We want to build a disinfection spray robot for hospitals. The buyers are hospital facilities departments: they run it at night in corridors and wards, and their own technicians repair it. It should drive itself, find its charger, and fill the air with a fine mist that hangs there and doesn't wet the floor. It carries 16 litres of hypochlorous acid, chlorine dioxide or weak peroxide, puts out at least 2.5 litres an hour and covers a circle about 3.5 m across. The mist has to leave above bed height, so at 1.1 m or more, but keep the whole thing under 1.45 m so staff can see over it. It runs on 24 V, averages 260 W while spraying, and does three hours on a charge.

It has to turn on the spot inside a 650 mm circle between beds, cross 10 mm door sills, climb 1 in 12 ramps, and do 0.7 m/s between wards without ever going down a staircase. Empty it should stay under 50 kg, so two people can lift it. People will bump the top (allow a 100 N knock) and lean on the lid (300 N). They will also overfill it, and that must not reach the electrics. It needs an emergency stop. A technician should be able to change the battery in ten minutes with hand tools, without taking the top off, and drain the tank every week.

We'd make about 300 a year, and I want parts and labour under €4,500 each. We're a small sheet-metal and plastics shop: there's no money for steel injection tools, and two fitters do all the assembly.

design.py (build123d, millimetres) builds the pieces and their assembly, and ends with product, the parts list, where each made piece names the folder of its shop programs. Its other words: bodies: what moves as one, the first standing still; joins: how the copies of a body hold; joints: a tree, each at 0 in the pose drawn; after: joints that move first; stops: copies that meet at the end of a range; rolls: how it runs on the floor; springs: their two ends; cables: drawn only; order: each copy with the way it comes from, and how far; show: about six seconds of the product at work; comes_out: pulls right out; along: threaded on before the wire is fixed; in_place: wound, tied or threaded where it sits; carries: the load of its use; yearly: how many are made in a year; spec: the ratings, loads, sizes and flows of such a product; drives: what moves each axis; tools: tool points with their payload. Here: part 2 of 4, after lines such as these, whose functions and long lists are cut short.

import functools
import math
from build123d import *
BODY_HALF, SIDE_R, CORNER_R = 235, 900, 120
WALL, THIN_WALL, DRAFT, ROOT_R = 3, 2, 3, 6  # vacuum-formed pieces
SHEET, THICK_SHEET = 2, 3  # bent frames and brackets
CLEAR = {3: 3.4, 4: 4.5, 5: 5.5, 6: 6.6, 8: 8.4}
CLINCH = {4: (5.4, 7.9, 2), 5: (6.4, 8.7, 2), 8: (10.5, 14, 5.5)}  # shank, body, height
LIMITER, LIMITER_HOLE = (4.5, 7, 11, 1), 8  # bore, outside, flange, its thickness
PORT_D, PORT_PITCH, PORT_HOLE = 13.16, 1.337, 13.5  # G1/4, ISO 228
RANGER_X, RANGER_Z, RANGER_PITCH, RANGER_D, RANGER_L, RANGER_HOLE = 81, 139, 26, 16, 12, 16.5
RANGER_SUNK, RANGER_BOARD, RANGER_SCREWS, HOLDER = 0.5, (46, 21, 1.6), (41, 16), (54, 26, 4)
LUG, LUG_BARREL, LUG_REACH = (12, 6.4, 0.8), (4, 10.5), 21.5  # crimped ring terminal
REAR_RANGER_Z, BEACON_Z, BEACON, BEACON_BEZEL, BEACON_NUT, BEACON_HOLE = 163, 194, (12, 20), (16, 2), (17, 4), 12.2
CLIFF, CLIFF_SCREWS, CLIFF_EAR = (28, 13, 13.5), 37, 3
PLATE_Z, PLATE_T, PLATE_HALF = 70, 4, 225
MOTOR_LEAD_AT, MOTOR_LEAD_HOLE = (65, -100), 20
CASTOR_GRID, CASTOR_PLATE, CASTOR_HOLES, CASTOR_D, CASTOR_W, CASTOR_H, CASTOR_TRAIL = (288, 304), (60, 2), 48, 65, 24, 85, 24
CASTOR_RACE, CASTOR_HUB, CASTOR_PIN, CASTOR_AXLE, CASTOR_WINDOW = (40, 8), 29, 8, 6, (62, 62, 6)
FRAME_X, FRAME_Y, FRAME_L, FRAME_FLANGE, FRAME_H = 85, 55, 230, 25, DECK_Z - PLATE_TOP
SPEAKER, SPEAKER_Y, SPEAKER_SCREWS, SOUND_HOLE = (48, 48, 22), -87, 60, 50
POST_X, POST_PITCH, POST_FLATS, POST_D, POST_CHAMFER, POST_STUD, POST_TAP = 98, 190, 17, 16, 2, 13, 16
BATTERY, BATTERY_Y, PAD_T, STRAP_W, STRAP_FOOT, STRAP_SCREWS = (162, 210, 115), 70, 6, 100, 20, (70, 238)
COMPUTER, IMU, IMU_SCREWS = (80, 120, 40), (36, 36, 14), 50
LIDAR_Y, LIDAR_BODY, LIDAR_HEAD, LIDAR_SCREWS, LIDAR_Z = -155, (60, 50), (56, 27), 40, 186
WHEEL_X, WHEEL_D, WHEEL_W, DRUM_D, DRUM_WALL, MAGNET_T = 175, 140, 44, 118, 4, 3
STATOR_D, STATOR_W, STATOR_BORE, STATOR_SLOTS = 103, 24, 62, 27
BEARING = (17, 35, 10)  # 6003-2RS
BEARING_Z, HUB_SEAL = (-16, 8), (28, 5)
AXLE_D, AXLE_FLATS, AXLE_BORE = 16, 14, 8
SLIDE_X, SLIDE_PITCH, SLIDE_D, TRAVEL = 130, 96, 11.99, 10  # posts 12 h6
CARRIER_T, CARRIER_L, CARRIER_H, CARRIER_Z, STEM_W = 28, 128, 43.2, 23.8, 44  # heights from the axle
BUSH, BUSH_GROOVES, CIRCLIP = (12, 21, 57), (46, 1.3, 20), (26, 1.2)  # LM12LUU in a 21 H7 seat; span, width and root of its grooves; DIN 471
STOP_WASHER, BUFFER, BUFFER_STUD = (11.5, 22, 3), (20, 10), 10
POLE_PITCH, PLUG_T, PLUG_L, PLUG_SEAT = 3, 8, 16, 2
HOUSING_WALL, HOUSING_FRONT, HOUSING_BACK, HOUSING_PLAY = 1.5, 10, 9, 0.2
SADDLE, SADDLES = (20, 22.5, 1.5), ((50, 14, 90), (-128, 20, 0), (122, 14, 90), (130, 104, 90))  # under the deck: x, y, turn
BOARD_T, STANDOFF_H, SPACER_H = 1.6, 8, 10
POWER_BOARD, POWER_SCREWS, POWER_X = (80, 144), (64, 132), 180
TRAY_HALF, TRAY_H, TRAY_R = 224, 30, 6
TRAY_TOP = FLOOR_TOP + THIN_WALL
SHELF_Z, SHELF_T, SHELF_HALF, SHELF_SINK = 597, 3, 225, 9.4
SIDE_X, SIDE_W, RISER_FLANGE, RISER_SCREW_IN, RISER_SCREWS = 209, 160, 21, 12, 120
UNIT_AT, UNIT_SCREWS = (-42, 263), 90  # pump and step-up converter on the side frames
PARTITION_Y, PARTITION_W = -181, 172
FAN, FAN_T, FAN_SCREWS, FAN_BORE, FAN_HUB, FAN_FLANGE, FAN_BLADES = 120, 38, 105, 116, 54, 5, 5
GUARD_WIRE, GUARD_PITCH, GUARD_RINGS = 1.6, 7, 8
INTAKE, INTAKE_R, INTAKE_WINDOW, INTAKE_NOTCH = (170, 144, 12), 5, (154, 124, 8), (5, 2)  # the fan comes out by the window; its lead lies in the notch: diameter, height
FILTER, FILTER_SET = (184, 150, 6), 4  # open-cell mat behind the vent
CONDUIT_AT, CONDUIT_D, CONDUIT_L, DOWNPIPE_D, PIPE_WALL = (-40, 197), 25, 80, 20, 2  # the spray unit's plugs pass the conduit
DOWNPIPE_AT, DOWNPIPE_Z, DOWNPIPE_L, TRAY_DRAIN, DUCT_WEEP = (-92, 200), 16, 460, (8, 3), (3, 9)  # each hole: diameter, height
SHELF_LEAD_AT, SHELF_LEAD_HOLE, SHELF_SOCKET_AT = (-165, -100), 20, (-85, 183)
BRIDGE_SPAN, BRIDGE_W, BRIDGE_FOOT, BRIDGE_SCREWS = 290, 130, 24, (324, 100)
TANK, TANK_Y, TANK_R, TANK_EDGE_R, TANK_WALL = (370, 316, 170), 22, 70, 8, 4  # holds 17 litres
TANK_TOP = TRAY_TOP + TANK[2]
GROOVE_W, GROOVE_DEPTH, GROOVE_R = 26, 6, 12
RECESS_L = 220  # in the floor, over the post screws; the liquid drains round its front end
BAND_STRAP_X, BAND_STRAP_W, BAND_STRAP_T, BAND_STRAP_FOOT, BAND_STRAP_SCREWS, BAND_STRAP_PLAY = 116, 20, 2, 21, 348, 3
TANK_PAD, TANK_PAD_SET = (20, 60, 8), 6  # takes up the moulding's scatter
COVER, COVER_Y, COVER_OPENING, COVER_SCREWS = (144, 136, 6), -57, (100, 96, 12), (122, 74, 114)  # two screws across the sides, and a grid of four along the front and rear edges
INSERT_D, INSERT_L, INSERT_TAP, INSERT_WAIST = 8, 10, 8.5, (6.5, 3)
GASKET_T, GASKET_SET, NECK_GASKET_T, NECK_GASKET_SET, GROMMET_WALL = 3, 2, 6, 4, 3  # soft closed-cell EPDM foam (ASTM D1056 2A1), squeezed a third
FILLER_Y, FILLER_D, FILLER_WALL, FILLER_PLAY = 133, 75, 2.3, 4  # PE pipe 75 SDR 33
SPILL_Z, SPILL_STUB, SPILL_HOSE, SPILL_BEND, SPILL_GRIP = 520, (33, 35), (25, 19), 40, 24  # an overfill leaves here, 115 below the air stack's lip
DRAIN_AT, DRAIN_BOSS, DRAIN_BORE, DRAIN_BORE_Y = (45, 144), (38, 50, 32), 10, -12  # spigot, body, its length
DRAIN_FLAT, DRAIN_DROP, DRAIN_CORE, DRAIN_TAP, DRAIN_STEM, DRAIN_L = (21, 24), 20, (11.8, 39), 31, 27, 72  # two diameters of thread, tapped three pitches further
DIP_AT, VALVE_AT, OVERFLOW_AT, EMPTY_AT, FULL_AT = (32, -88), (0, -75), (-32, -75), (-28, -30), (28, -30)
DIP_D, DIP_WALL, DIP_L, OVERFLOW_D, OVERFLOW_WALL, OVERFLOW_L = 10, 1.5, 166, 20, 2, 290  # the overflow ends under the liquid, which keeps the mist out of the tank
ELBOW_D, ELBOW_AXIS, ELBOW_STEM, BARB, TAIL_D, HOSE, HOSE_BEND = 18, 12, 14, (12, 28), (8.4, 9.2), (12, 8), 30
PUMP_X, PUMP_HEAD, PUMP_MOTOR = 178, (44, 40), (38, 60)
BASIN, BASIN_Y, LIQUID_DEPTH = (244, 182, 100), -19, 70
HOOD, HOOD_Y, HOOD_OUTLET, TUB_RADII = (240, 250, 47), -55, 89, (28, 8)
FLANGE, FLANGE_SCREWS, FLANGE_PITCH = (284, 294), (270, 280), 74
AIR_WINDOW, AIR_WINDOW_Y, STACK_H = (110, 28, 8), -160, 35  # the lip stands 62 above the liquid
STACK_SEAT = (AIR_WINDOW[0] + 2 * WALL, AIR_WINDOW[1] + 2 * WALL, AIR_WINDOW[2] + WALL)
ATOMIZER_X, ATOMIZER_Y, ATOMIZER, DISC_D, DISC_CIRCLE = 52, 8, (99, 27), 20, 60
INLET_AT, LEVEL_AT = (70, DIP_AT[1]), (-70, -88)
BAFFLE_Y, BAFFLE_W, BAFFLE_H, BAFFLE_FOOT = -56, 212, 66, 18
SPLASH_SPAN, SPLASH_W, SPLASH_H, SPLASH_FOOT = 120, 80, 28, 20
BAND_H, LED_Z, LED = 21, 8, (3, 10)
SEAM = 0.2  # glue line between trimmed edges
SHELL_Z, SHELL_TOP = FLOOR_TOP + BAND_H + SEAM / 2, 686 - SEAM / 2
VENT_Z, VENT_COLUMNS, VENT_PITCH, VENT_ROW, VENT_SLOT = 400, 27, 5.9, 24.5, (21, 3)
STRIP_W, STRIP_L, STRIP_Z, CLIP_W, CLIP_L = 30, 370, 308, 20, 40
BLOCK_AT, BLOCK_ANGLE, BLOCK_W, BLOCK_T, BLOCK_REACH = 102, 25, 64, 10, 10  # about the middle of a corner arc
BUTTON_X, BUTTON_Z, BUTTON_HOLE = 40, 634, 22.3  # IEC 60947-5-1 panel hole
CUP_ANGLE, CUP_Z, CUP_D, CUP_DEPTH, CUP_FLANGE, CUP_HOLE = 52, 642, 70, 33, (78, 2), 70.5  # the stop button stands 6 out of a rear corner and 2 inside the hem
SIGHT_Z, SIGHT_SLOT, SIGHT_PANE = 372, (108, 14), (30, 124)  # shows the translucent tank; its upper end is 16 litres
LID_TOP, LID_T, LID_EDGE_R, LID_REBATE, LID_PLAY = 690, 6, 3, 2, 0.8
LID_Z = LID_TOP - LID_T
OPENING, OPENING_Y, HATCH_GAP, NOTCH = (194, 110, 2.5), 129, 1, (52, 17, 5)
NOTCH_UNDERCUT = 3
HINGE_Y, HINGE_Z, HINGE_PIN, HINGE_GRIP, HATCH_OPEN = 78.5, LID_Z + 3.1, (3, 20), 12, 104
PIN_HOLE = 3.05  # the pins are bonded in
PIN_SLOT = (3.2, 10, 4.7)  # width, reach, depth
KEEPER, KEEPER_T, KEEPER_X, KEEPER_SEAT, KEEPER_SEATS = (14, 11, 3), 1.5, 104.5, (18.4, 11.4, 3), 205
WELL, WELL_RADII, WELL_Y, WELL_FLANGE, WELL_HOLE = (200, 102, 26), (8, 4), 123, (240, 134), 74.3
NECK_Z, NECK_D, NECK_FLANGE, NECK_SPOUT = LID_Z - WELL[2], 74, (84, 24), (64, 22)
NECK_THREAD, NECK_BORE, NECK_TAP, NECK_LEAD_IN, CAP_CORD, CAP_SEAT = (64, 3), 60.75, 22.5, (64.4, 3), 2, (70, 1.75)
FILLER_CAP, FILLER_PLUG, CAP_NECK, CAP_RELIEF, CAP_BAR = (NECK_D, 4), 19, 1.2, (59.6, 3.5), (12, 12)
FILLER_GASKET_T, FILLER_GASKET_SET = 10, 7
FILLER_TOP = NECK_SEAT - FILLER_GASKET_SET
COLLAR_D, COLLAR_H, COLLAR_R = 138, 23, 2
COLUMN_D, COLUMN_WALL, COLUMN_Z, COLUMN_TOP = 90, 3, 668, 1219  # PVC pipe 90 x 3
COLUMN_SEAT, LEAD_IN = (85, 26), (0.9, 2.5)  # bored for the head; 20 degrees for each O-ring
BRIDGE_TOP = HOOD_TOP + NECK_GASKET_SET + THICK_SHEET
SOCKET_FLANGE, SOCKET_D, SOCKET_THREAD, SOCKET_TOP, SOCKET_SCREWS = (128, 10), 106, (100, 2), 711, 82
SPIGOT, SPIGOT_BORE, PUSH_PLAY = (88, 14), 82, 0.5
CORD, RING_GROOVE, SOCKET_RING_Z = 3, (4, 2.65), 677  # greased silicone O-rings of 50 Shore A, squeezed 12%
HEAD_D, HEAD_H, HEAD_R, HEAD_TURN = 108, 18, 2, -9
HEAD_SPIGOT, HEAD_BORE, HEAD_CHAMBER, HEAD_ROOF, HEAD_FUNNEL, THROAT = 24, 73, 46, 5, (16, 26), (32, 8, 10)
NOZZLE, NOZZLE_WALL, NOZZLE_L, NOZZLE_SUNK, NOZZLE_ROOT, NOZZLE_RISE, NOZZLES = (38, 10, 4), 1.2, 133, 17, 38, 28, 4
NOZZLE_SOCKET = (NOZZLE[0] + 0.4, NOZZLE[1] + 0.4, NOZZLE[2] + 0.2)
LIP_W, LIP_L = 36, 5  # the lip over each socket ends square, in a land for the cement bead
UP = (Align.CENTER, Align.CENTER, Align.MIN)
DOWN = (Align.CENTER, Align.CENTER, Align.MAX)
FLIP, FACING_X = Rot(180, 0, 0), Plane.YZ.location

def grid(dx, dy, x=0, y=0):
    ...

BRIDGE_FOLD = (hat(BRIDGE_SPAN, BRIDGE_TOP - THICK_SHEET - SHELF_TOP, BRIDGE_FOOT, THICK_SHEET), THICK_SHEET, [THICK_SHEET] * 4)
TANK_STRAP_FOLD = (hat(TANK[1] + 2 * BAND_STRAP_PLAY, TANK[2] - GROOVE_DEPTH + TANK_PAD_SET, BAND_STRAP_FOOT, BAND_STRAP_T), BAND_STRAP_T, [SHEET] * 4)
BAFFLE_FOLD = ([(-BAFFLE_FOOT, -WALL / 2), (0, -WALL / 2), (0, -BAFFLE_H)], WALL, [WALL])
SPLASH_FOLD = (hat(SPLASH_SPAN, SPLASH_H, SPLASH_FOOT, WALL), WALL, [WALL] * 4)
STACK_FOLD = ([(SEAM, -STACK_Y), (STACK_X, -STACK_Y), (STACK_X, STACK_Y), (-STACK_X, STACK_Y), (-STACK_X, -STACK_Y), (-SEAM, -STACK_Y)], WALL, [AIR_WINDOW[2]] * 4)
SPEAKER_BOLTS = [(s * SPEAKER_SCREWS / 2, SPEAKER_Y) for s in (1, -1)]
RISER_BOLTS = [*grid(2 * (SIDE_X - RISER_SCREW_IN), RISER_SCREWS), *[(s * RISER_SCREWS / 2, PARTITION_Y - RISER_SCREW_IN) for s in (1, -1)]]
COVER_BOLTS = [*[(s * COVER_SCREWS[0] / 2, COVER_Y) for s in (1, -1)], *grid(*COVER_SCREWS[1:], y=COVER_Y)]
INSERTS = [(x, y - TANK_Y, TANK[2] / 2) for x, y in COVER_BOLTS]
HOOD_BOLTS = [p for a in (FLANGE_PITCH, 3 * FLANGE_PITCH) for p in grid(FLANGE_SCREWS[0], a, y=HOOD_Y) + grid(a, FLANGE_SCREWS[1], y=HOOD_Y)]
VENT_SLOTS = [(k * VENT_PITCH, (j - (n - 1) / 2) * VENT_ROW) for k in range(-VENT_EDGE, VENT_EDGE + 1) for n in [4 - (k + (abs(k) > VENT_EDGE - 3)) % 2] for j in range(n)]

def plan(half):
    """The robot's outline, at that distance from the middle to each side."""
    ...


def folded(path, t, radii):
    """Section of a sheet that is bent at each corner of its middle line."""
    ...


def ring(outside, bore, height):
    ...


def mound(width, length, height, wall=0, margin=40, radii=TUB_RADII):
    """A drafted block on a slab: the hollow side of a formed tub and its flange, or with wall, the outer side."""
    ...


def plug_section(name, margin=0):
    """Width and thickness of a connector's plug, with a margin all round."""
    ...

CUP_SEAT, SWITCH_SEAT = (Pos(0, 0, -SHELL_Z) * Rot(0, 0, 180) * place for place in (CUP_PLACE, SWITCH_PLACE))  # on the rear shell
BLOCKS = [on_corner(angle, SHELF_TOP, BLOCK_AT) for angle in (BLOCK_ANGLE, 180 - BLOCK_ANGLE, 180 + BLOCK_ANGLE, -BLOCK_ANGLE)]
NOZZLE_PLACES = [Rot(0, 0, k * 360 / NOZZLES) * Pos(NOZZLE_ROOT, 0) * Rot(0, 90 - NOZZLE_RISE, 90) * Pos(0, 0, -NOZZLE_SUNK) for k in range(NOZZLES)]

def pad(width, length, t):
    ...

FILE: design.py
def intake_body(inset=0, skirt=0):
    """A drafted block whose face follows the front shell, less a wall of inset; skirt runs it on below z = 0."""
    (width, height, r), grow = INTAKE, skirt * math.tan(math.radians(DRAFT)) - inset
    with BuildPart() as part:
        with BuildSketch(Plane.XY.offset(-skirt)):
            RectangleRounded(width + 2 * grow, height + 2 * grow, r + grow)
        extrude(amount=BODY_HALF + PARTITION_Y + skirt, taper=DRAFT)
        with BuildSketch(Plane.XZ), Locations((0, PARTITION_Y - SHEET / 2)):
            add(plan(BODY_HALF - WALL - FILTER_SET - inset))
        extrude(amount=height, both=True, mode=Mode.INTERSECT)
        fillet(part.faces().sort_by(Axis.Z)[-1].edges(), INTAKE_R - inset)
    return part.part


def make_intake_duct():
    """Stands round the fan and presses on the filter, so that the fan draws through the vent and not through the bay; z points to the front."""
    with BuildPart() as part:
        add(intake_body())
        add(intake_body(THIN_WALL), mode=Mode.SUBTRACT)
        with BuildSketch():
            RectangleRounded(*INTAKE_WINDOW)
        extrude(amount=BODY_HALF + PARTITION_Y, mode=Mode.SUBTRACT)
        with Locations(Pos(0, INTAKE[1] / 2, INTAKE_NOTCH[1]) * Rot(-90, 0, 0)):
            Hole(INTAKE_NOTCH[0] / 2, 2 * THIN_WALL)
    return part.part


def make_intake_filter():
    """Stuck by its rim inside the front shell, whose arc it follows; it peels off to be renewed."""
    r = SIDE_R - WALL
    with BuildPart() as part:
        with BuildSketch(Plane.YZ):
            Rectangle(*FILTER[1:], align=(Align.CENTER, Align.MAX))
        revolve(axis=Axis((0, 0, -r), (0, 1, 0)), revolution_arc=math.degrees(FILTER[0] / 2 / r))
        mirror(about=Plane.YZ)
    return part.part


def make_shelf():
    with BuildPart() as part:
        with BuildSketch():
            add(plan(SHELF_HALF))
            with Locations((0, BASIN_Y)):
                RectangleRounded(BASIN[0] + 2 * ROOT_R, BASIN[1] + 2 * ROOT_R, TUB_RADII[0] + ROOT_R, mode=Mode.SUBTRACT)
            with Locations((0, AIR_WINDOW_Y)):
                RectangleRounded(*AIR_WINDOW, mode=Mode.SUBTRACT)
            with Locations(SHELF_SOCKET_AT):
                Rectangle(*plug_section("Shell", HOUSING_WALL + HOUSING_PLAY), mode=Mode.SUBTRACT)
        extrude(amount=SHELF_T)
        for places, d in ((RISER_BOLTS, CLEAR[5]), (HOOD_BOLTS, CLINCH[4][0]), (grid(*BRIDGE_SCREWS), CLINCH[5][0]), ([(0, FILLER_Y)], FILLER_D + 2 * FILLER_PLAY), ([SHELF_LEAD_AT, (PUMP_X, DIP_AT[1])], SHELF_LEAD_HOLE)):
            with Locations(*places):
                Hole(d / 2)
        with Locations(*[(x, y, SHELF_T) for x, y in RISER_BOLTS]):
            CounterSinkHole(CLEAR[5] / 2, SHELF_SINK / 2, counter_sink_angle=90)
        with Locations(*[tuple(b.position)[:2] for b in BLOCKS]):
            Hole(CLINCH[4][0] / 2)
    return part.part


def make_conduit():
    return ring(CONDUIT_D, CONDUIT_D - 2 * PIPE_WALL, CONDUIT_L)


def make_downpipe():
    """Leads an overfill, and through its cross hole whatever the tray catches, past the electrics to the floor."""
    with BuildPart() as part:
        add(ring(DOWNPIPE_D, DOWNPIPE_D - 2 * PIPE_WALL, DOWNPIPE_L))
        with Locations(Pos(0, 0, TRAY_TOP + TRAY_DRAIN[1] - DOWNPIPE_Z) * Rot(90, 0, 0)):
            Hole(TRAY_DRAIN[0] / 2)
    return part.part


def make_column_bridge():
    with BuildPart() as part:
        with BuildSketch(Plane.XZ):
            add(folded(*BRIDGE_FOLD))
        extrude(amount=BRIDGE_W / 2, both=True)
        Hole(HOOD_OUTLET / 2)
        with Locations(*grid(*BRIDGE_SCREWS)):
            Hole(CLEAR[5] / 2)
        with Locations(*grid(SOCKET_SCREWS, SOCKET_SCREWS)):
            Hole(CLINCH[4][0] / 2)
    return part.part


# Tank, basin and hood


@functools.cache
def tank_body(inset=0):
    """The tank's outside, or its room; two grooves above take the straps, two recesses below clear the post screws."""
    x, z = TANK[0] / 2 + 1, TANK[2] / 2 - inset
    floor = GROOVE_W / 2 + inset * math.tan(math.radians(45 / 2))
    mouth = floor + GROOVE_DEPTH
    groove = [(BAND_STRAP_X - mouth, z), (BAND_STRAP_X - floor, z - GROOVE_DEPTH), (BAND_STRAP_X + floor, z - GROOVE_DEPTH), (BAND_STRAP_X + mouth, z)]
    with BuildPart() as part:
        with BuildSketch():
            RectangleRounded(TANK[0] - 2 * inset, TANK[1] - 2 * inset, TANK_R - inset)
        extrude(amount=TANK[2], both=True)
        with BuildSketch(Plane.XZ) as profile:
            Polygon((x, -z), (x, z), *groove[::-1], *[(-u, v) for u, v in groove], (-x, z), (-x, -z), align=None)
            floors = [v for v in profile.vertices() if abs(v.Y) < z - 1]
            lips = [v for v in profile.vertices() if abs(v.Y) > z - 1 and abs(v.X) < x - 1]
            fillet(floors, ROOT_R + inset)
            fillet([profile.vertices().sort_by_distance(v)[0] for v in lips], GROOVE_R - inset)
        extrude(amount=TANK[1], both=True, mode=Mode.INTERSECT)
        fillet(part.faces().filter_by(lambda f: abs(f.center().Z) < TANK[2] / 4).edges().filter_by(Axis.Z, reverse=True), TANK_EDGE_R - inset)
        with BuildSketch(Plane((0, FRAME_Y - TANK_Y, -z))), GridLocations(2 * POST_X, 0, 2, 1):
            SlotOverall(RECESS_L + 2 * floor - GROOVE_W, 2 * mouth, rotation=90)
        extrude(amount=GROOVE_DEPTH, taper=45, mode=Mode.SUBTRACT)
        fillet(part.faces().filter_by(Plane.XY).group_by(Axis.Z)[1].edges(), ROOT_R + inset)
        fillet(part.faces().sort_by(Axis.Z)[0].inner_wires().edges(), GROOVE_R - inset)
    return part.part


def insert_boss():
    """The wall that builds up round a moulded-in insert."""
    with BuildPart() as part:
        Cylinder(INSERT_D / 2 + TANK_WALL, INSERT_L + TANK_WALL, align=DOWN)
        fillet(part.edges().group_by(Axis.Z)[0], TANK_WALL)
    return part.part


def make_tank():
    with BuildPart() as part:
        add(tank_body())
        add(tank_body(TANK_WALL), mode=Mode.SUBTRACT)
        with Locations(*INSERTS):
            add(insert_boss())
            add(make_tank_insert(), mode=Mode.SUBTRACT)
            Hole(4 / 2, INSERT_TAP)
        with BuildSketch(Plane((0, -TANK_Y, TANK[2] / 2))):
            with Locations((0, COVER_Y)):
                RectangleRounded(*COVER_OPENING)
            with Locations((0, FILLER_Y)):
                Circle(FILLER_D / 2)
        extrude(amount=-TANK_WALL - 1, mode=Mode.SUBTRACT)
        with Locations((DRAIN_AT[0], DRAIN_AT[1] - TANK_Y, -TANK[2] / 2)):
            Hole(DRAIN_BOSS[0] / 2, TANK_WALL + 1)
    return part.part


def make_drain_boss():
    """A sump that locates the tank. It is welded in with its flat to the rear, where the drain coupling screws in."""
    spigot, body, length = DRAIN_BOSS
    with BuildPart() as part:
        Cylinder(body / 2, length, align=DOWN)
        chamfer(part.edges().group_by(Axis.Z)[0], 1)
        Cylinder(spigot / 2, TANK_WALL, align=UP)
        with Locations((0, DRAIN_BORE_Y)):
            Hole(DRAIN_BORE / 2, DRAIN_DROP)
        with Locations((0, DRAIN_FLAT[0], -length)):
            Box(body, body, DRAIN_FLAT[1], align=(Align.CENTER, Align.MIN, Align.MIN), mode=Mode.SUBTRACT)
        with Locations(Pos(0, DRAIN_FLAT[0], -DRAIN_DROP) * Rot(-90, 0, 0)):
            Hole(PORT_D / 2, DRAIN_TAP)
            Hole(DRAIN_CORE[0] / 2, DRAIN_CORE[1])
    return part.part


def make_tank_pad():
    return pad(*TANK_PAD)


def make_tank_strap():
    with BuildPart() as part:
        with BuildSketch(Plane.YZ):
            add(folded(*TANK_STRAP_FOLD))
        extrude(amount=BAND_STRAP_W / 2, both=True)
        with GridLocations(0, BAND_STRAP_SCREWS, 1, 2):
            Hole(CLEAR[5] / 2)
    return part.part


def cover_outline():
    with BuildSketch() as outline:
        RectangleRounded(*COVER[:2], 10)
        with Locations(*[(x, y - COVER_Y) for x, y in COVER_BOLTS]):
            Circle(LIMITER_HOLE / 2, mode=Mode.SUBTRACT)
    return outline.sketch


def make_tank_cover():
    with BuildPart() as part:
        extrude(cover_outline(), COVER[2])
        for (x, y), d in ((DIP_AT, PORT_HOLE), (EMPTY_AT, PORT_HOLE), (FULL_AT, PORT_HOLE), (VALVE_AT, DIP_D + 2 * GROMMET_WALL), (OVERFLOW_AT, OVERFLOW_D + 2 * GROMMET_WALL)):
            with Locations((x, y - COVER_Y)):
                Hole(d / 2)
    return part.part


def make_cover_gasket():
    with BuildPart() as part:
        with BuildSketch():
            add(cover_outline())
            RectangleRounded(*COVER_OPENING, mode=Mode.SUBTRACT)
        extrude(amount=GASKET_T)
    return part.part


def make_filler_pipe():
    with BuildPart() as part:
        add(ring(FILLER_D, FILLER_D - 2 * FILLER_WALL, FILLER_TOP - TANK_TOP + TANK_WALL))
        with Locations(Pos(0, FILLER_D / 2, SPILL_Z - TANK_TOP + TANK_WALL) * Rot(-90, 0, 0)):
            Hole(OVERFLOW_D / 2, 3 * FILLER_WALL)
    return part.part


def make_spill_stub():
    return ring(OVERFLOW_D, OVERFLOW_D - 2 * OVERFLOW_WALL, SPILL_STUB[1])


def make_filler_neck():
    """Flush with the well's floor, so that spills run into the tank; its spout hangs free in the filler pipe."""
    with BuildPart() as part:
        Cylinder(NECK_D / 2, THIN_WALL, align=DOWN)
        with Locations((0, 0, -THIN_WALL)):
            Cylinder(NECK_FLANGE[0] / 2, NECK_FLANGE[1], align=DOWN)
            Cylinder(NECK_SPOUT[0] / 2, NECK_FLANGE[1] + NECK_SPOUT[1], align=DOWN)
        chamfer(part.edges().group_by(Axis.Z)[0], 0.8)
        CounterBoreHole(NECK_BORE / 2, NECK_THREAD[0] / 2, NECK_TAP)
        Hole(NECK_LEAD_IN[0] / 2, NECK_LEAD_IN[1])
        Hole(CAP_SEAT[0] / 2, CAP_SEAT[1])
    return part.part


def make_filler_gasket():
    return ring(NECK_FLANGE[0], NECK_SPOUT[0], FILLER_GASKET_T)


def make_filler_cap():
    """Screws down by its bar until the rim seats; the O-ring seals on its face."""
    with BuildPart() as part:
        Cylinder(FILLER_CAP[0] / 2, FILLER_CAP[1] + CAP_BAR[1], align=UP)
        chamfer(part.edges().group_by(Axis.Z)[-1], 1)
        Cylinder(NECK_THREAD[0] / 2, FILLER_PLUG, align=DOWN)
        chamfer(part.edges().group_by(Axis.Z)[0], 1.5)
        with Locations((0, 0, -CAP_NECK - CAP_RELIEF[1])):
            add(ring(FILLER_CAP[0], *CAP_RELIEF), mode=Mode.SUBTRACT)
        with Locations((0, 0, FILLER_CAP[1])), GridLocations(0, FILLER_CAP[0] + CAP_BAR[0], 1, 2):
            Box(2 * FILLER_CAP[0], FILLER_CAP[0], CAP_BAR[1], align=UP, mode=Mode.SUBTRACT)
    return part.part


def make_dip_tube():
    return ring(DIP_D, DIP_D - 2 * DIP_WALL, DIP_L)


def make_overflow_pipe():
    return ring(OVERFLOW_D, OVERFLOW_D - 2 * OVERFLOW_WALL, OVERFLOW_L)


def flange_outline():
    with BuildSketch() as outline:
        with Locations((0, HOOD_Y)):
            Rectangle(*FLANGE[:2])
        with Locations(*HOOD_BOLTS):
            Circle(LIMITER_HOLE / 2, mode=Mode.SUBTRACT)
    return outline.sketch


def make_basin():
    """The origin is on the column's axis, in the flange's upper face."""
    with BuildPart() as part:
        with Locations(Pos(0, BASIN_Y) * FLIP):
            add(mound(*BASIN, WALL, margin=100))
            add(mound(*BASIN, margin=100), mode=Mode.SUBTRACT)
        extrude(flange_outline(), -2 * BASIN[2], mode=Mode.INTERSECT)
        with BuildSketch():
            with Locations((0, AIR_WINDOW_Y)):
                RectangleRounded(*STACK_SEAT)
            with Locations(VALVE_AT, (ATOMIZER_X, ATOMIZER_Y), (-ATOMIZER_X, ATOMIZER_Y)):
                Circle(PORT_HOLE / 2)
            with Locations(OVERFLOW_AT):
                Circle(OVERFLOW_D / 2)
        extrude(amount=-2 * BASIN[2], mode=Mode.SUBTRACT)
    return part.part


def make_air_stack():
    """Stands in the basin's air window and keeps slosh and condensate out of the duct."""
    with BuildPart() as part:
        with BuildSketch():
            add(folded(*STACK_FOLD))
        extrude(amount=STACK_H)
    return part.part

def make_hood():
    with BuildPart() as part:
        with Locations((0, HOOD_Y)):
            add(mound(*HOOD, WALL))
            add(mound(*HOOD), mode=Mode.SUBTRACT)
        extrude(flange_outline(), 2 * HOOD[2], mode=Mode.INTERSECT)
        Hole(HOOD_OUTLET / 2)
        with Locations(INLET_AT, LEVEL_AT):
            Hole(PORT_HOLE / 2)
    return part.part


def make_hood_gasket():
    with BuildPart() as part:
        with BuildSketch():
            add(flange_outline())
            with Locations((0, HOOD_Y)):
                RectangleRounded(HOOD[0] + 2 * ROOT_R, HOOD[1] + 2 * ROOT_R, TUB_RADII[0] + ROOT_R, mode=Mode.SUBTRACT)
        extrude(amount=GASKET_T)
    return part.part


def make_neck_gasket():
    return ring(SOCKET_D, SPIGOT[0], NECK_GASKET_T)


def make_baffle():
    with BuildPart() as part:
        with BuildSketch(Plane.YZ):
            add(folded(*BAFFLE_FOLD))
        extrude(amount=BAFFLE_W / 2, both=True)
    return part.part


def make_splash_plate():
    with BuildPart() as part:
        with BuildSketch(Plane.XZ):
            add(folded(*SPLASH_FOLD))
        extrude(amount=SPLASH_W / 2, both=True)
    return part.part


# Upper shell and lid


def half_wall(height):
    """The front half of the body's wall."""
    with BuildPart() as part:
        with BuildSketch():
            add(plan(BODY_HALF))
            add(plan(BODY_HALF - WALL), mode=Mode.SUBTRACT)
            with Locations((0, -SEAM / 2)):
                Rectangle(3 * BODY_HALF, 2 * BODY_HALF, align=(Align.CENTER, Align.MAX), mode=Mode.INTERSECT)
        extrude(amount=height)
    return part.part


def make_front_shell():
    with BuildPart() as part:
        add(half_wall(SHELL_TOP - SHELL_Z))
        with BuildSketch(Plane.XZ):
            with Locations((0, VENT_Z - SHELL_Z)), Locations(*VENT_SLOTS):
                SlotOverall(*VENT_SLOT, rotation=90)
        extrude(amount=BODY_HALF + 1, mode=Mode.SUBTRACT)
    return part.part


def make_rear_shell():
    with BuildPart() as part:
        add(half_wall(SHELL_TOP - SHELL_Z))
        with Locations(SWITCH_SEAT):
            Hole(BUTTON_HOLE / 2, 2 * WALL)
        with Locations(CUP_SEAT):
            Hole(CUP_HOLE / 2, CUP_DEPTH)
        with BuildSketch(Plane.XZ), Locations((0, SIGHT_Z - SHELL_Z)):
            SlotOverall(*SIGHT_SLOT, rotation=90)
        extrude(amount=BODY_HALF + 1, mode=Mode.SUBTRACT)
    return part.part


def make_stop_cup():
    """Sinks the stop button in a corner of the shell, on whose skin its flange bears; the origin is on that skin, and z points outward."""
    (flange, t), skin = CUP_FLANGE, CORNER_R + SEAM
    corner = Pos(0, 0, -CORNER_R) * Rot(90, 0, 0)
    with BuildPart() as part:
        Cylinder(flange / 2, CUP_DEPTH)
        with Locations(corner):
            Cylinder(skin, 2 * flange, mode=Mode.SUBTRACT)
        Cylinder(CUP_D / 2, 2 * (CUP_DEPTH + WALL))
        with Locations(corner):
            Cylinder(skin + t, 2 * flange, mode=Mode.INTERSECT)
        Hole(CUP_D / 2 - WALL, CUP_DEPTH)
        Hole(BUTTON_HOLE / 2)
    return part.part


def make_light_band():
    return half_wall(BAND_H)


def tab(width, length):
    with BuildPart() as part:
        with BuildSketch():
            RectangleRounded(width, length, 1.5, align=(Align.CENTER, Align.MIN))
        extrude(amount=WALL)
    return part.part


def make_joint_strip():
    return tab(STRIP_W, STRIP_L)


def make_band_clip():
    return tab(CLIP_W, CLIP_L)


def make_sight_pane():
    return tab(*SIGHT_PANE)


def make_shell_block():
    """Its back follows the shell's corner, and its screw is at the origin."""
    with BuildPart() as part:
        with BuildSketch():
            with Locations((-BLOCK_REACH, 0)):
                RectangleRounded(BLOCK_W, BLOCK_W, BLOCK_REACH, align=(Align.MIN, Align.CENTER))
            with Locations(Pos(-BLOCK_AT, 0) * Rot(0, 0, 180)):
                Circle(CORNER_R - WALL, mode=Mode.INTERSECT)
        extrude(amount=BLOCK_T)
        Hole(CLEAR[4] / 2)
    return part.part


def make_lid():
    with BuildPart() as part:
        with BuildSketch(Plane.XY.offset(LID_REBATE)):
            add(plan(BODY_HALF))
        extrude(amount=LID_T - LID_REBATE)
        fillet(part.edges().group_by(Axis.Z)[-1], LID_EDGE_R)
        extrude(plan(BODY_HALF - WALL - LID_PLAY), LID_REBATE)
        Hole(SOCKET_THREAD[0] / 2 + LID_PLAY)
        with BuildSketch(), Locations((0, OPENING_Y)):
            RectangleRounded(*OPENING)
        extrude(amount=LID_T, mode=Mode.SUBTRACT)
        with BuildSketch(), Locations((0, HINGE_Y)):
            SlotOverall(OPENING[0] + 2 * PIN_SLOT[1], PIN_SLOT[0])
        extrude(amount=PIN_SLOT[2], mode=Mode.SUBTRACT)
        with BuildSketch(), Locations((0, HINGE_Y)), GridLocations(KEEPER_SEATS, 0, 2, 1):
            RectangleRounded(*KEEPER_SEAT)
        extrude(amount=KEEPER_T, mode=Mode.SUBTRACT)
    return part.part


def make_hatch():
    """The hinge is the x axis."""
    width, rear = OPENING[0] - 2 * HATCH_GAP, OPENING_Y + OPENING[1] / 2 - HATCH_GAP - HINGE_Y
    with BuildPart() as part:
        with BuildSketch(Plane.XY.offset(LID_Z - HINGE_Z)) as outline:
            with Locations((0, rear)):
                Rectangle(width, rear + LID_T / 2, align=(Align.CENTER, Align.MAX))
            fillet(outline.vertices(), 2)
            with Locations((0, rear)):
                RectangleRounded(NOTCH[0], 2 * NOTCH[1], NOTCH[2], mode=Mode.SUBTRACT)
        extrude(amount=LID_T)
        chamfer([e for e in part.edges().group_by(Axis.Z)[0] if abs(e.center().X) < NOTCH[0] / 2 + 1 and e.center().Y > 0], NOTCH_UNDERCUT)
        with Locations(*[Pos(s * width / 2, 0) * Rot(0, s * 90, 0) for s in (1, -1)]):
            Hole(PIN_HOLE / 2, HINGE_GRIP)
            with Locations((0, 0, -HINGE_GRIP)):
                Cone(0, PIN_HOLE / 2, 0.3 * PIN_HOLE, align=DOWN, mode=Mode.SUBTRACT)
    return part.part


def make_pin_keeper():
    with BuildPart() as part:
        with BuildSketch():
            RectangleRounded(*KEEPER)
        extrude(amount=KEEPER_T)
    return part.part


def make_filler_well():
    """Hangs under the lid and leads spills to the filler neck; the shut hatch rests on its flange."""
    with BuildPart() as part:
        with Locations(FLIP):
            add(mound(*WELL, THIN_WALL, radii=WELL_RADII))
            add(mound(*WELL, radii=WELL_RADII), mode=Mode.SUBTRACT)
        with Locations((0, OPENING_Y - WELL_Y)):
            Box(*WELL_FLANGE, 2 * WELL[2], align=DOWN, mode=Mode.INTERSECT)
        with Locations((0, FILLER_Y - WELL_Y)):
            Hole(WELL_HOLE / 2)
    return part.part


# Column and head


def make_column_socket():
    seat, shoulder, top = COLUMN_Z - BRIDGE_TOP, LID_Z - BRIDGE_TOP, SOCKET_TOP - BRIDGE_TOP
    with BuildPart() as part:
        Cylinder(SPIGOT[0] / 2, SPIGOT[1], align=DOWN)
        chamfer(part.edges().group_by(Axis.Z)[0], 1)
        Cylinder(SOCKET_FLANGE[0] / 2, SOCKET_FLANGE[1], align=UP)
        Cylinder(SOCKET_D / 2, shoulder, align=UP)
        Cylinder(SOCKET_THREAD[0] / 2, top, align=UP)
        Hole(SPIGOT_BORE / 2)
        with Locations((0, 0, top)):
            Hole((COLUMN_D + PUSH_PLAY) / 2, top - seat)
        chamfer(part.edges().group_by(Axis.Z)[-1], 1)
        with Locations((0, 0, SOCKET_RING_Z - BRIDGE_TOP)):
            Cylinder(COLUMN_D / 2 + RING_GROOVE[1], RING_GROOVE[0], mode=Mode.SUBTRACT)
        with Locations(*grid(SOCKET_SCREWS, SOCKET_SCREWS)):
            Hole(CLEAR[4] / 2)
    return part.part


def make_collar():
    """A ring nut on the socket; it holds the lid down."""
    with BuildPart() as part:
        Cylinder(COLLAR_D / 2, COLLAR_H, align=UP)
        fillet(part.edges().group_by(Axis.Z)[-1], COLLAR_R)
        Hole(SOCKET_THREAD[0] / 2)
    return part.part


def make_column():
    outer, seat, top, (step, lead_in) = COLUMN_D / 2, COLUMN_SEAT[0] / 2, COLUMN_TOP - COLUMN_Z, LEAD_IN
    with BuildPart() as part:
        with BuildSketch(Plane.XZ):
            Polygon(
                (outer - COLUMN_WALL, 0), (outer - step, 0), (outer, lead_in), (outer, top), (seat + step, top), (seat, top - lead_in),
                (seat, top - COLUMN_SEAT[1]), (outer - COLUMN_WALL, top - COLUMN_SEAT[1]), align=None,
            )
        revolve(axis=Axis.Z)
    return part.part


def make_head():
    """The origin is the middle of its top. A funnel leads the mist to four keyed sockets."""
    seat, bore = -HEAD_H, COLUMN_SEAT[0] / 2
    plug, tip = bore - PUSH_PLAY / 2, seat - HEAD_SPIGOT
    with BuildPart() as part:
        with BuildSketch(Plane.XZ) as section:
            Polygon(
                (0, 0), (0, -HEAD_ROOF), (HEAD_CHAMBER / 2, -HEAD_ROOF), (HEAD_CHAMBER / 2, -HEAD_FUNNEL[0]), (HEAD_BORE / 2, -HEAD_FUNNEL[1]), (HEAD_BORE / 2, tip),
                (plug - 1, tip), (plug, tip + 2), (plug, seat), (HEAD_D / 2, seat), (HEAD_D / 2, 0), align=None,
            )
            fillet(section.vertices().group_by(Axis.X)[-1], HEAD_R)
            with Locations((bore, seat - HEAD_SPIGOT / 2)):
                Rectangle(2 * RING_GROOVE[1], RING_GROOVE[0], mode=Mode.SUBTRACT)
        revolve(axis=Axis.Z)
        with BuildSketch(*NOZZLE_PLACES):
            RectangleRounded(*NOZZLE_SOCKET)
        extrude(amount=NOZZLE_L, mode=Mode.SUBTRACT)
        with BuildSketch(*NOZZLE_PLACES):
            SlotOverall(*THROAT[:2])
        extrude(amount=-THROAT[2], mode=Mode.SUBTRACT)
        with BuildSketch(*[p * Pos(0, NOZZLE_SOCKET[1] / 2, LIP_L) for p in NOZZLE_PLACES]):
            SlotOverall(LIP_W, THROAT[1])
        extrude(amount=NOZZLE_SUNK, mode=Mode.SUBTRACT)
    return part.part


def make_nozzle():
    with BuildPart() as part:
        with BuildSketch():
            RectangleRounded(*NOZZLE)
            RectangleRounded(NOZZLE[0] - 2 * NOZZLE_WALL, NOZZLE[1] - 2 * NOZZLE_WALL, NOZZLE[2] - NOZZLE_WALL, mode=Mode.SUBTRACT)
        extrude(amount=NOZZLE_L)
    return part.part


# Bought units


def make_hub_stator():
    """Hollow axle, spider and wound core; z points outward from the middle of the wheel."""
    shoulder = SLIDE_X + CARRIER_T / 2 - WHEEL_X
    with BuildPart() as part:
        with BuildSketch():
            Circle(STATOR_D / 2)
            Circle(STATOR_BORE / 2, mode=Mode.SUBTRACT)
            with PolarLocations(STATOR_D / 2, STATOR_SLOTS):
                Rectangle(28, 2.5, mode=Mode.SUBTRACT)
        extrude(amount=STATOR_W / 2, both=True)
        with Locations((0, 0, -3)):
            Cylinder(STATOR_BORE / 2 + 1, 4)
        with Locations((0, 0, BEARING_Z[1])):
            Cylinder(BEARING[0] / 2 + 2, BEARING_Z[1] - BEARING_Z[0] - BEARING[2], align=DOWN)
        with Locations((0, 0, shoulder)):
            Cylinder(BEARING[0] / 2, BEARING_Z[1] + BEARING[2] - shoulder, align=UP)
        with BuildSketch(Plane.XY.offset(shoulder)):
            Circle(AXLE_D / 2)
            Rectangle(AXLE_FLATS, AXLE_D + 1, mode=Mode.INTERSECT)
        extrude(amount=-CARRIER_T)
        Cylinder(AXLE_BORE / 2, CARRIER_T - shoulder, align=DOWN, mode=Mode.SUBTRACT)
    return part.part


def make_hub_rotor():
    """Drum with its magnets and outer bearing seat."""
    side, inner, seat = WHEEL_W / 2, DRUM_D / 2 - DRUM_WALL, BEARING[1] / 2
    with BuildPart() as part:
        Cylinder(DRUM_D / 2, WHEEL_W)
        with Locations((0, 0, side - DRUM_WALL)):
            Cylinder(inner, WHEEL_W, align=DOWN, mode=Mode.SUBTRACT)
            Cylinder(seat - 3, 2, mode=Mode.SUBTRACT)
        with Locations((0, 0, BEARING_Z[1] - 2)):
            add(ring(2 * (seat + DRUM_WALL), 2 * seat, BEARING[2] + 2))
        with Locations((0, 0, -STATOR_W / 2)):
            add(ring(2 * inner, 2 * (inner - MAGNET_T), STATOR_W))
    return part.part


def make_hub_cover():
    with BuildPart() as part:
        with Locations((0, 0, -WHEEL_W / 2)):
            Cylinder(DRUM_D / 2 - DRUM_WALL, DRUM_WALL, align=UP)
            Cylinder(BEARING[1] / 2 + DRUM_WALL, WHEEL_W / 2 + BEARING_Z[0] + BEARING[2], align=UP)
        Hole(HUB_SEAL[0] / 2)
        with Locations((0, 0, BEARING_Z[0])):
            Cylinder(BEARING[1] / 2, BEARING[2], align=UP, mode=Mode.SUBTRACT)
    return part.part


def make_hub_seal():
    """A shaft seal, drawn free: its lip presses on the axle."""
    shaft, (seat, width) = BEARING[0] / 2, HUB_SEAL
    with BuildPart() as part:
        with BuildSketch(Plane.XZ):
            Polygon((shaft + 0.4, 0), (seat / 2, 0), (seat / 2, width), (shaft + 0.4, width), (shaft - 0.7, 0.7 * width), align=None)
        revolve(axis=Axis.Z)
    return part.part


def make_tyre():
    with BuildPart() as part:
        Cylinder(WHEEL_D / 2, WHEEL_W)
        fillet(part.edges().filter_by(GeomType.CIRCLE), 7)
        Hole(DRUM_D / 2)
    return part.part


def make_castor_plate():
    (side, t), (race, high) = CASTOR_PLATE, CASTOR_RACE
    with BuildPart() as part:
        Box(side, side, t, align=DOWN)
        fillet(part.edges().filter_by(Axis.Z), 5)
        with GridLocations(CASTOR_HOLES, CASTOR_HOLES, 2, 2):
            Hole(6.2 / 2)
        with Locations((0, 0, -t)):
            Cone(0.46 * race, 0.36 * race, high / 2 - 0.1, align=DOWN)
        Cylinder(CASTOR_PIN / 2, high + 3 * t, align=DOWN)
        with Locations((0, 0, -high - 2 * t - 0.2)):
            Cylinder(CASTOR_PIN / 2 + 2, t, align=DOWN)  # the king pin's head
    return part.part


def make_castor_fork():
    t, (race, high) = CASTOR_PLATE[1], CASTOR_RACE
    top, axle = -t - high, CASTOR_D / 2 - CASTOR_H
    with BuildPart() as part:
        with BuildSketch(Plane.XZ) as side:
            Polygon((-race / 2, top), (-CASTOR_TRAIL - 10, axle - 8), (-CASTOR_TRAIL + 4, axle - 8), (race / 2, top - high), (race / 2, top), align=None)
            fillet(side.vertices().group_by(Axis.Y)[0], 6)
        extrude(amount=CASTOR_HUB / 2 + t, both=True)
        with Locations((0, 0, top - t)):
            Box(2 * CASTOR_D, CASTOR_HUB, CASTOR_H, align=DOWN, mode=Mode.SUBTRACT)
        with Locations((0, 0, top)):
            Cone(race / 2, 0.46 * race, high / 2, align=UP)
        Hole(CASTOR_PIN / 2 + 0.1)
        with Locations(Pos(-CASTOR_TRAIL, 0, axle) * Rot(90, 0, 0)):
            Cylinder(CASTOR_AXLE / 2, CASTOR_HUB + 4 * t)
    return part.part


def make_castor_wheel():
    with BuildPart() as part:
        with Locations(Pos(-CASTOR_TRAIL, 0, CASTOR_D / 2 - CASTOR_H) * Rot(90, 0, 0)):
            Cylinder(CASTOR_D / 2, CASTOR_W)
            fillet(part.edges().filter_by(GeomType.CIRCLE), 3)
            Cylinder(CASTOR_AXLE + 1, CASTOR_HUB - 0.4)
            Hole(CASTOR_AXLE / 2 + 0.1)
    return part.part


def make_bush():
    (bore, seat, length), (span, width, root) = BUSH, BUSH_GROOVES
    with BuildPart() as part:
        Cylinder(seat / 2, length)
        chamfer(part.edges().filter_by(GeomType.CIRCLE), 0.4)
        with Locations((0, 0, span / 2 - width), (0, 0, -span / 2)):
            add(ring(seat + 1, root, width), mode=Mode.SUBTRACT)
        Hole(bore / 2 + 0.02)
    return part.part


def make_circlip():
    (outside, t), root = CIRCLIP, BUSH_GROOVES[2]
    with BuildPart() as part:
        with BuildSketch():
            Circle(outside / 2)
            with Locations((root / 2 + 2.1, 0)):
                RectangleRounded(4, 11, 1.5)
                Rectangle(8, 2, mode=Mode.SUBTRACT)
                with GridLocations(0, 6, 1, 2):
                    Circle(2 / 2, mode=Mode.SUBTRACT)
            Circle(root / 2, mode=Mode.SUBTRACT)
        extrude(amount=t / 2, both=True)
    return part.part


def make_buffer():
    with BuildPart() as part:
        Cylinder(BUFFER[0] / 2, BUFFER[1], align=UP)
        fillet(part.edges().group_by(Axis.Z)[-1], 3)
        Cylinder(6 / 2, BUFFER_STUD, align=DOWN)
    return part.part


def make_battery():
    with BuildPart() as part:
        Box(*BATTERY, align=UP)
        fillet(part.edges().filter_by(Axis.Z) + part.edges().group_by(Axis.Z)[-1], 5)
    return part.part


def eared_case(size, screws, hole, ear=2, fins=0):
    """An electronic unit on a flange with screw holes."""
    with BuildPart() as part:
        Box(*size, align=UP)
        fillet(part.edges().filter_by(Axis.Z), 3)
        if fins:
            with Locations((0, 0, size[2])), GridLocations(6, 0, fins, 1):
                Box(3, size[1] - 30, 8, mode=Mode.SUBTRACT)
        with BuildSketch():
            RectangleRounded(*[max(2 * max(p[k] for p in screws) + 10, size[k] - 8) for k in (0, 1)], 3)
            with Locations(*screws):
                Circle(hole / 2, mode=Mode.SUBTRACT)
        extrude(amount=ear)
    return part.part


def make_speaker():
    with BuildPart() as part:
        add(eared_case(SPEAKER, [(x, 0) for x, _ in SPEAKER_BOLTS], CLEAR[4], WALL))
        with Locations((0, 0, SPEAKER[2])):
            Cone(7, 20, 5, align=DOWN, mode=Mode.SUBTRACT)
    return part.part


def make_antenna():
    with BuildPart() as part:
        Cone(5, 4, 50, align=UP)
        fillet(part.edges().group_by(Axis.Z)[-1], 3)
        Cylinder(6.35 / 2, 6, align=DOWN)  # SMA, 1/4-36
    return part.part


def make_computer():
    with BuildPart() as part:
        add(eared_case(COMPUTER, grid(*POWER_SCREWS), CLEAR[3], BOARD_T, fins=11))
        with Locations(ANTENNA_PORT):
            Hole(6.35 / 2, 8)
    return part.part


def make_lidar():
    with BuildPart() as part:
        Box(LIDAR_BODY[0], *LIDAR_BODY, align=UP)
        fillet(part.edges().filter_by(Axis.Z), 6)
        with Locations((0, 0, LIDAR_BODY[1])):
            Cone(LIDAR_HEAD[0] / 2 - 3, LIDAR_HEAD[0] / 2, LIDAR_HEAD[1], align=UP)
        with GridLocations(LIDAR_SCREWS, LIDAR_SCREWS, 2, 2):
            Hole(4 / 2, 8)
    return part.part


def make_ranger():
    with BuildPart() as part:
        Box(*RANGER_BOARD, align=DOWN)
        Box(12, 6, 7, align=DOWN)  # keyed socket
        with GridLocations(RANGER_PITCH, 0, 2, 1):
            Cylinder(RANGER_D / 2, RANGER_L, align=UP)
            with Locations((0, 0, RANGER_L)):
                Hole(RANGER_D / 2 - 1.5, 1)
        with Locations(*grid(*RANGER_SCREWS)[::3]):
            Hole(2.4 / 2)
    return part.part


def make_dock_receiver():
    with BuildPart() as part:
        Cylinder(BEACON_BEZEL[0] / 2, BEACON_BEZEL[1], align=UP)
        chamfer(part.edges().group_by(Axis.Z)[-1], 1)
        Cylinder(BEACON[0] / 2, BEACON[1], align=DOWN)
    return part.part


def make_cliff_sensor():
    with BuildPart() as part:
        Box(*CLIFF, align=UP)
        with BuildSketch():
            SlotCenterToCenter(CLIFF_SCREWS, 7.5)
            with GridLocations(CLIFF_SCREWS, 0, 2, 1):
                Circle(CLEAR[3] / 2, mode=Mode.SUBTRACT)
        extrude(amount=CLIFF_EAR)
        with Locations((0, 0, CLIFF[2])), GridLocations(17, 0, 2, 1):
            Hole(7 / 2, 1)  # lenses
    return part.part


def make_fan_frame():
    with BuildPart() as part:
        with BuildSketch(Plane.XY, Plane.XY.offset(FAN_T - FAN_FLANGE)):
            RectangleRounded(FAN, FAN, 6)
        extrude(amount=FAN_FLANGE)
        Cylinder(FAN / 2 - 0.2, FAN_T, align=UP)
        Hole(FAN_BORE / 2)
        Cylinder(FAN_HUB / 2, FAN_FLANGE, align=UP)
        with PolarLocations(0, 2, angular_range=180):
            Box(FAN - 1, 4, FAN_FLANGE, align=UP)
        with GridLocations(FAN_SCREWS, FAN_SCREWS, 2, 2):
            Hole(4.3 / 2)
    return part.part


def make_fan_rotor():
    low, high, tip = FAN_FLANGE + 0.4, FAN_T - 0.5, FAN_BORE / 2 - 1.5
    with BuildPart() as blade:
        for r, lean in ((FAN_HUB / 2 - 8, 52), (tip + 2, 28)):
            c, s = math.cos(math.radians(lean)), math.sin(math.radians(lean))
            with BuildSketch(Plane((r, 0, (low + high) / 2), (0, c, s), (1, 0, 0))):
                Rectangle((high - low - 4) / s, 1.4)
        loft()
        Cylinder(tip, 2 * FAN_T, rotation=(0, 0, 180), mode=Mode.INTERSECT)
    with BuildPart() as part:
        with Locations((0, 0, low)):
            Cylinder(FAN_HUB / 2, high - low, align=UP)
        with PolarLocations(0, FAN_BLADES):
            add(blade.part)
    return part.part


def make_fan_guard():
    with BuildPart() as part:
        with BuildSketch():
            for k in range(GUARD_RINGS, 0, -1):
                Circle(k * GUARD_PITCH + GUARD_WIRE)
                Circle(k * GUARD_PITCH, mode=Mode.SUBTRACT)
            with PolarLocations(0, 2, 45, 180):
                Rectangle(FAN_SCREWS * math.sqrt(2), 2 * GUARD_WIRE)
            with GridLocations(FAN_SCREWS, FAN_SCREWS, 2, 2):
                Circle(5 / 2 + GUARD_WIRE)
                Circle(5 / 2, mode=Mode.SUBTRACT)
        extrude(amount=GUARD_WIRE)
    return part.part


def make_atomizer():
    """Five ceramic discs under screwed rings; the lead leaves through the mounting stud."""
    with BuildPart() as part:
        Cylinder(ATOMIZER[0] / 2, ATOMIZER[1], align=UP)
        fillet(part.edges().group_by(Axis.Z)[-1], 3)
        with Locations((0, 0, ATOMIZER[1])), PolarLocations(DISC_CIRCLE / 2, 5):
            CounterBoreHole(DISC_D / 2, DISC_D / 2 + 3, 1, 4)
        Cylinder(PORT_D / 2, ELBOW_STEM, align=DOWN)
    return part.part


def make_elbow():
    """G1/4 stem with a socket for a 10 mm tube, and a tail for 8 mm hose."""
    with BuildPart() as part:
        Cylinder(ELBOW_D / 2, ELBOW_AXIS + 7, rotation=(0, 0, 180), align=UP)
        Cylinder(PORT_D / 2, ELBOW_STEM, align=DOWN)
        with Locations(Pos(0, 0, ELBOW_AXIS) * Rot(0, 90, 0)):
            Cylinder(TAIL_D[0] / 2, BARB[1], align=UP)
            with Locations((0, 0, BARB[1])):
                Cone(TAIL_D[1] / 2, TAIL_D[0] / 2, 5, align=DOWN)
            Cylinder(HOSE[1] / 2 - 1, BARB[1], align=UP, mode=Mode.SUBTRACT)
        with Locations((0, 0, -ELBOW_STEM)):
            Hole(DIP_D / 2 - DIP_WALL, ELBOW_STEM + ELBOW_AXIS + 4)
            Hole(DIP_D / 2, DIP_D)
    return part.part


def make_pump():
    """The motor lies along y, the ports along z, and the foot faces +x."""
    foot, wall = UNIT_AT[0] - DIP_AT[1], SIDE_X - SHEET / 2 - PUMP_X
    tip = PUMP_PORT + BARB[1] - BARB[0]
    with BuildPart() as part:
        Box(*PUMP_HEAD, PUMP_HEAD[0])
        fillet(part.edges().filter_by(Axis.Y), 8)
        with Locations(Pos(0, PUMP_HEAD[1] / 2) * Rot(-90, 0, 0)):
            Cylinder(PUMP_MOTOR[0] / 2, PUMP_MOTOR[1], align=UP)
        with Locations((wall, foot)):
            Box(wall, 30, 24, align=(Align.MAX, Align.CENTER, Align.CENTER))
        with BuildSketch(Plane.YZ.offset(wall)), Locations((foot, 0)):
            RectangleRounded(30, UNIT_SCREWS + 12, 4)
            with GridLocations(0, UNIT_SCREWS, 1, 2):
                Circle(CLEAR[4] / 2, mode=Mode.SUBTRACT)
        extrude(amount=-2)
        Cylinder(TAIL_D[0] / 2, 2 * tip)
        with Locations(Pos(0, 0, tip), FLIP * Pos(0, 0, tip)):
            Cone(TAIL_D[1] / 2, TAIL_D[0] / 2, 5, align=DOWN)
        Hole(HOSE[1] / 2 - 1)
    return part.part


def make_return_valve():
    with BuildPart() as part:
        Cylinder(24 / 2, 38, align=DOWN)
        with Locations((0, 20, -20)):
            Box(22, 30, 28)  # coil
        Cylinder(PORT_D / 2, WALL + 8, align=UP)
        Cylinder(DIP_D / 2, 64, align=DOWN)
        Hole(HOSE[1] / 2 - 1)
    return part.part


def float_switch(length):
    with BuildPart() as part:
        Cylinder(PORT_D / 2, ELBOW_STEM, align=UP)
        Cylinder(ELBOW_D / 2, 4, align=DOWN)
        Cylinder(8 / 2, length, align=DOWN)
        with Locations((0, 0, 4 - length)):
            Cylinder(24 / 2, 20, align=UP)
    return part.part


def hose(*corners, size=HOSE, bend=HOSE_BEND):
    with BuildPart() as part:
        with BuildLine() as way:
            FilletPolyline(*corners, radius=bend)
        with BuildSketch(Plane(corners[0], z_dir=Vector(corners[1]) - Vector(corners[0]))):
            Circle(size[0] / 2)
            Circle(size[1] / 2, mode=Mode.SUBTRACT)
        sweep(path=way.wire())
    return part.part


def make_led_strip():
    """Stuck round the drip tray's wall."""
    half = TRAY_HALF - (TRAY_H - LED_Z - LED[1]) * math.tan(math.radians(DRAFT))
    with BuildPart() as part:
        extrude(plan(half + LED[0]), LED[1], taper=DRAFT)
        extrude(plan(half), LED[1], taper=DRAFT, mode=Mode.SUBTRACT)
    return part.part


def pipe_grommet(pipe, length=COVER[2] + 2):
    """Drawn free: hole and pipe squeeze its wall by a seventh."""
    with BuildPart() as part:
        Cylinder(pipe / 2 + 2 * GROMMET_WALL, 2, align=UP)
        Cylinder(pipe / 2 + GROMMET_WALL + 0.2, length, align=DOWN)
        Hole(pipe / 2 - 0.3)
    return part.part


def limiter(length):
    """A flanged sleeve that takes the screw's load past plastic and foam."""
    bore, outside, flange, t = LIMITER
    with BuildPart() as part:
        Cylinder(flange / 2, t, align=UP)
        Cylinder(outside / 2, length, align=DOWN)
        Hole(bore / 2)
    return part.part


def make_tank_insert():
    with BuildPart() as part:
        Cylinder(INSERT_D / 2, INSERT_L, align=DOWN)
        with Locations((0, 0, -TANK_WALL - INSERT_WAIST[1])):
            add(ring(INSERT_D + 1, *INSERT_WAIST), mode=Mode.SUBTRACT)
        Hole(4 / 2, INSERT_TAP)
    return part.part


def make_cable_saddle():
    width, height, t = SADDLE
    with BuildPart() as part:
        with BuildSketch(Plane.XZ), Locations((0, -height / 2)):
            RectangleRounded(width, height, 2 * t)
            RectangleRounded(width - 2 * t, height - 2 * t, t, mode=Mode.SUBTRACT)
        extrude(amount=2.5, both=True)
        Box(width + 6, 12, t + 0.5, align=DOWN)
    return part.part


def panel_socket(name, panel):
    """Pushed into a panel of that thickness until its ears seat and its two barbs catch; z points to the plug."""
    width, t = plug_section(name, HOUSING_WALL)
    with BuildPart() as part:
        with BuildSketch(Plane.XZ):
            with Locations((0, -HOUSING_BACK)):
                Rectangle(width, HOUSING_BACK + HOUSING_FRONT, align=(Align.CENTER, Align.MIN))
            Rectangle(width + 4, HOUSING_WALL, align=(Align.CENTER, Align.MIN))
            Polygon((-width / 2, -HOUSING_BACK), (width / 2, -HOUSING_BACK), (width / 2 + 0.7, -panel), (-width / 2 - 0.7, -panel), align=None)
            with GridLocations(width - 2.4, 0, 2, 1):
                Rectangle(0.8, HOUSING_BACK, align=(Align.CENTER, Align.MAX), mode=Mode.SUBTRACT)
        extrude(amount=t / 2, both=True)
        with Locations((0, 0, PLUG_SEAT)):
            Box(*plug_section(name, 0.1), PLUG_L, align=UP, mode=Mode.SUBTRACT)
    return part.part


def cable_plug(name):
    with BuildPart() as part:
        Box(*plug_section(name), PLUG_L, align=UP)
        with BuildSketch(Plane.YZ), Locations((PLUG_T / 2, PLUG_L - 4)):
            Rectangle(3, 2, align=(Align.MIN, Align.CENTER))
            with Locations((3, -3)):
                Rectangle(1.2, 14, align=(Align.MAX, Align.CENTER))
        extrude(amount=2, both=True)  # the latch, which also keys it
    return part.part


def make_contact_lug():
    (outside, bore, t), (barrel, length) = LUG, LUG_BARREL
    with BuildPart() as part:
        with BuildSketch():
            Circle(outside / 2)
            Rectangle(LUG_REACH - length + 1, barrel - t, align=(Align.MIN, Align.CENTER))
            Circle(bore / 2, mode=Mode.SUBTRACT)
        extrude(amount=t)
        with BuildSketch(Plane.YZ.offset(LUG_REACH)), Locations((0, (barrel - t) / 2)):
            Circle(barrel / 2)
            Circle(barrel / 2 - t, mode=Mode.SUBTRACT)
        extrude(amount=-length)
    return part.part


def make_drain_coupling():
    """Its valve is shut until a drain hose is plugged in; a sleeve lets the hose go, at any angle."""
    with BuildPart() as part:
        with BuildSketch():
            RegularPolygon(19 / 2, 6, major_radius=False)
        extrude(amount=DRAIN_L - 22)
        Cylinder(16 / 2, DRAIN_L, align=UP)
        Cylinder(PORT_D / 2, DRAIN_STEM, align=DOWN)
        with Locations((0, 0, DRAIN_L)):
            Cylinder(ELBOW_D / 2, 16, align=DOWN)
            Hole(HOSE[0] / 2, 14)
        Hole(HOSE[1] / 2 - 1, DRAIN_L - 22)
    return part.part


def make_shelf_grommet():
    with BuildPart() as part:
        with Locations((0, 0, 1), (0, 0, -SHELF_T - 1)):
            Cylinder(SHELF_LEAD_HOLE / 2 + 2.5, 2)
        fillet(part.edges().filter_by(GeomType.CIRCLE), 0.8)
        Cylinder(SHELF_LEAD_HOLE / 2, SHELF_T, align=DOWN)
        Hole(SHELF_LEAD_HOLE / 2 - 2.5)
    return part.part


def make_snap_bushing():
    r = MOTOR_LEAD_HOLE / 2
    with BuildPart() as part:
        Cylinder(r + 2, 1.6, align=UP)
        Cylinder(r - 0.1, PLATE_T, align=DOWN)
        with Locations((0, 0, -PLATE_T)):
            Cone(r - 0.6, r + 0.4, 5, align=DOWN)
        Hole(r - 1.3)
        fillet(part.edges().group_by(Axis.Z)[-1], 0.8)
        with PolarLocations(0, 2, 45, 180):
            Box(3 * r, 3, 3 * r, align=DOWN, mode=Mode.SUBTRACT)
    return part.part


def make_stop_body():
    with BuildPart() as part:
        Cylinder(29.5 / 2, 11, align=UP)
        Cylinder(22 / 2, 13, align=DOWN)
        with Locations((0, 0, 11)):
            Hole(18.3 / 2, 6)
    return part.part


def make_stop_head():
    with BuildPart() as part:
        with Locations((0, 0, 20)):
            Cylinder(40 / 2, 19, align=UP)
            fillet(part.edges().group_by(Axis.Z)[-1], 9)
            Cylinder(18 / 2, 10, align=DOWN)
    return part.part


def make_stop_nut():
    with BuildPart() as part:
        with BuildSketch(Plane.XY.offset(-SHEET)):
            Circle(29 / 2)
            Circle(22 / 2, mode=Mode.SUBTRACT)
            with PolarLocations(29 / 2, 12):
                Circle(1.45, mode=Mode.SUBTRACT)
        extrude(amount=-6)
    return part.part

def make_switch_nut():
    with BuildPart() as part:
        with Locations((0, 0, -SHEET - 3)):
            add(nut(22, 25, 3))
    return part.part


def make_stop_contacts():
    with BuildPart() as part:
        with Locations((0, 0, -13)):
            Box(29.5, 29.5, 6, align=DOWN)
            with GridLocations(10, 0, 2, 1):
                Box(9.7, 38, 34, align=DOWN)
    return part.part


def make_power_switch():
    with BuildPart() as part:
        Cylinder(25 / 2, 2.2, align=UP)
        chamfer(part.edges().group_by(Axis.Z)[-1], 0.8)
        Cylinder(22 / 2, 16, align=DOWN)
        Cylinder(20 / 2, 30, align=DOWN)
        with GridLocations(5.5, 0, 3, 1):
            Box(0.5, 2.8, 37, align=DOWN)  # tabs
        with Locations((0, 0, 2.2)):
            Hole(17.2 / 2, 5.6)
    return part.part


def make_power_button():
    with BuildPart() as part:
        with Locations((0, 0, 2.5)):
            Cylinder(17 / 2, 2.8, align=DOWN)
    return part.part


def o_ring(bore, cord=CORD):
    with BuildPart() as part:
        Torus((bore + cord) / 2, cord / 2)
    return part.part


HEADS = {2.2: (4.2, 1.8), 3: (5.7, 1.65), 4: (7.6, 2.2), 5: (9.5, 2.75), 6: (10.5, 3.3), 8: (14, 4.4)}


@functools.cache
def screw(d, length):
    """Button head to ISO 7380, or a tapping screw's pan head."""
    across, high = HEADS[d]
    with BuildPart() as part:
        Cylinder(across / 2, high, align=UP)
        fillet(part.edges().group_by(Axis.Z)[-1], across / 5)
        Cylinder(d / 2, length, align=DOWN)
        with BuildSketch(Plane.XY.offset(high)):
            RegularPolygon(0.31 * d, 6, major_radius=False)
        extrude(amount=-0.6 * high, mode=Mode.SUBTRACT)
    return part.part


@functools.cache
def make_shelf_screw():
    """ISO 7046 M5 x 10."""
    with BuildPart() as part:
        Cone(5 / 2, SHELF_SINK / 2, 2.2, align=DOWN)
        Cylinder(5 / 2, 10, align=DOWN)
        with PolarLocations(0, 2, angular_range=180):
            Box(4.6, 1, 3, mode=Mode.SUBTRACT)
    return part.part


@functools.cache
def nut(d, flats, height):
    with BuildPart() as part:
        with BuildSketch():
            RegularPolygon(flats / 2, 6, major_radius=False)
            Circle(d / 2, mode=Mode.SUBTRACT)
        extrude(amount=height)
    return part.part


@functools.cache
def lock_nut(d, flats, height):
    with BuildPart() as part:
        add(nut(d, flats, height))
        with Locations((0, 0, height)):
            Cone(0.47 * flats, 0.4 * flats, max(0.3 * d, 1.8), align=UP)
        Hole(d / 2)
    return part.part


@functools.cache
def clinch_nut(d):
    shank, body, high = CLINCH[d]
    with BuildPart() as part:
        Cylinder(body / 2, high, align=UP)
        Cylinder(shank / 2, 0.9, align=DOWN)
        Hole(d / 2)
    return part.part


@functools.cache
def spacer(d, flats, height):
    with BuildPart() as part:
        with BuildSketch():
            RegularPolygon(flats / 2, 6, major_radius=False)
        extrude(amount=height)
        Cylinder(d / 2, 6, align=DOWN)
        with Locations((0, 0, height)):
            Hole(d / 2, 2 * d)
    return part.part


ANTENNA_PORT = Pos(-10, COMPUTER[1] / 2, 28) * Rot(-90, 0, 0)

# Places that several pieces share; the robot's left is +x
SIDES = [Rot(0, 0, 0), Rot(0, 0, 180)]
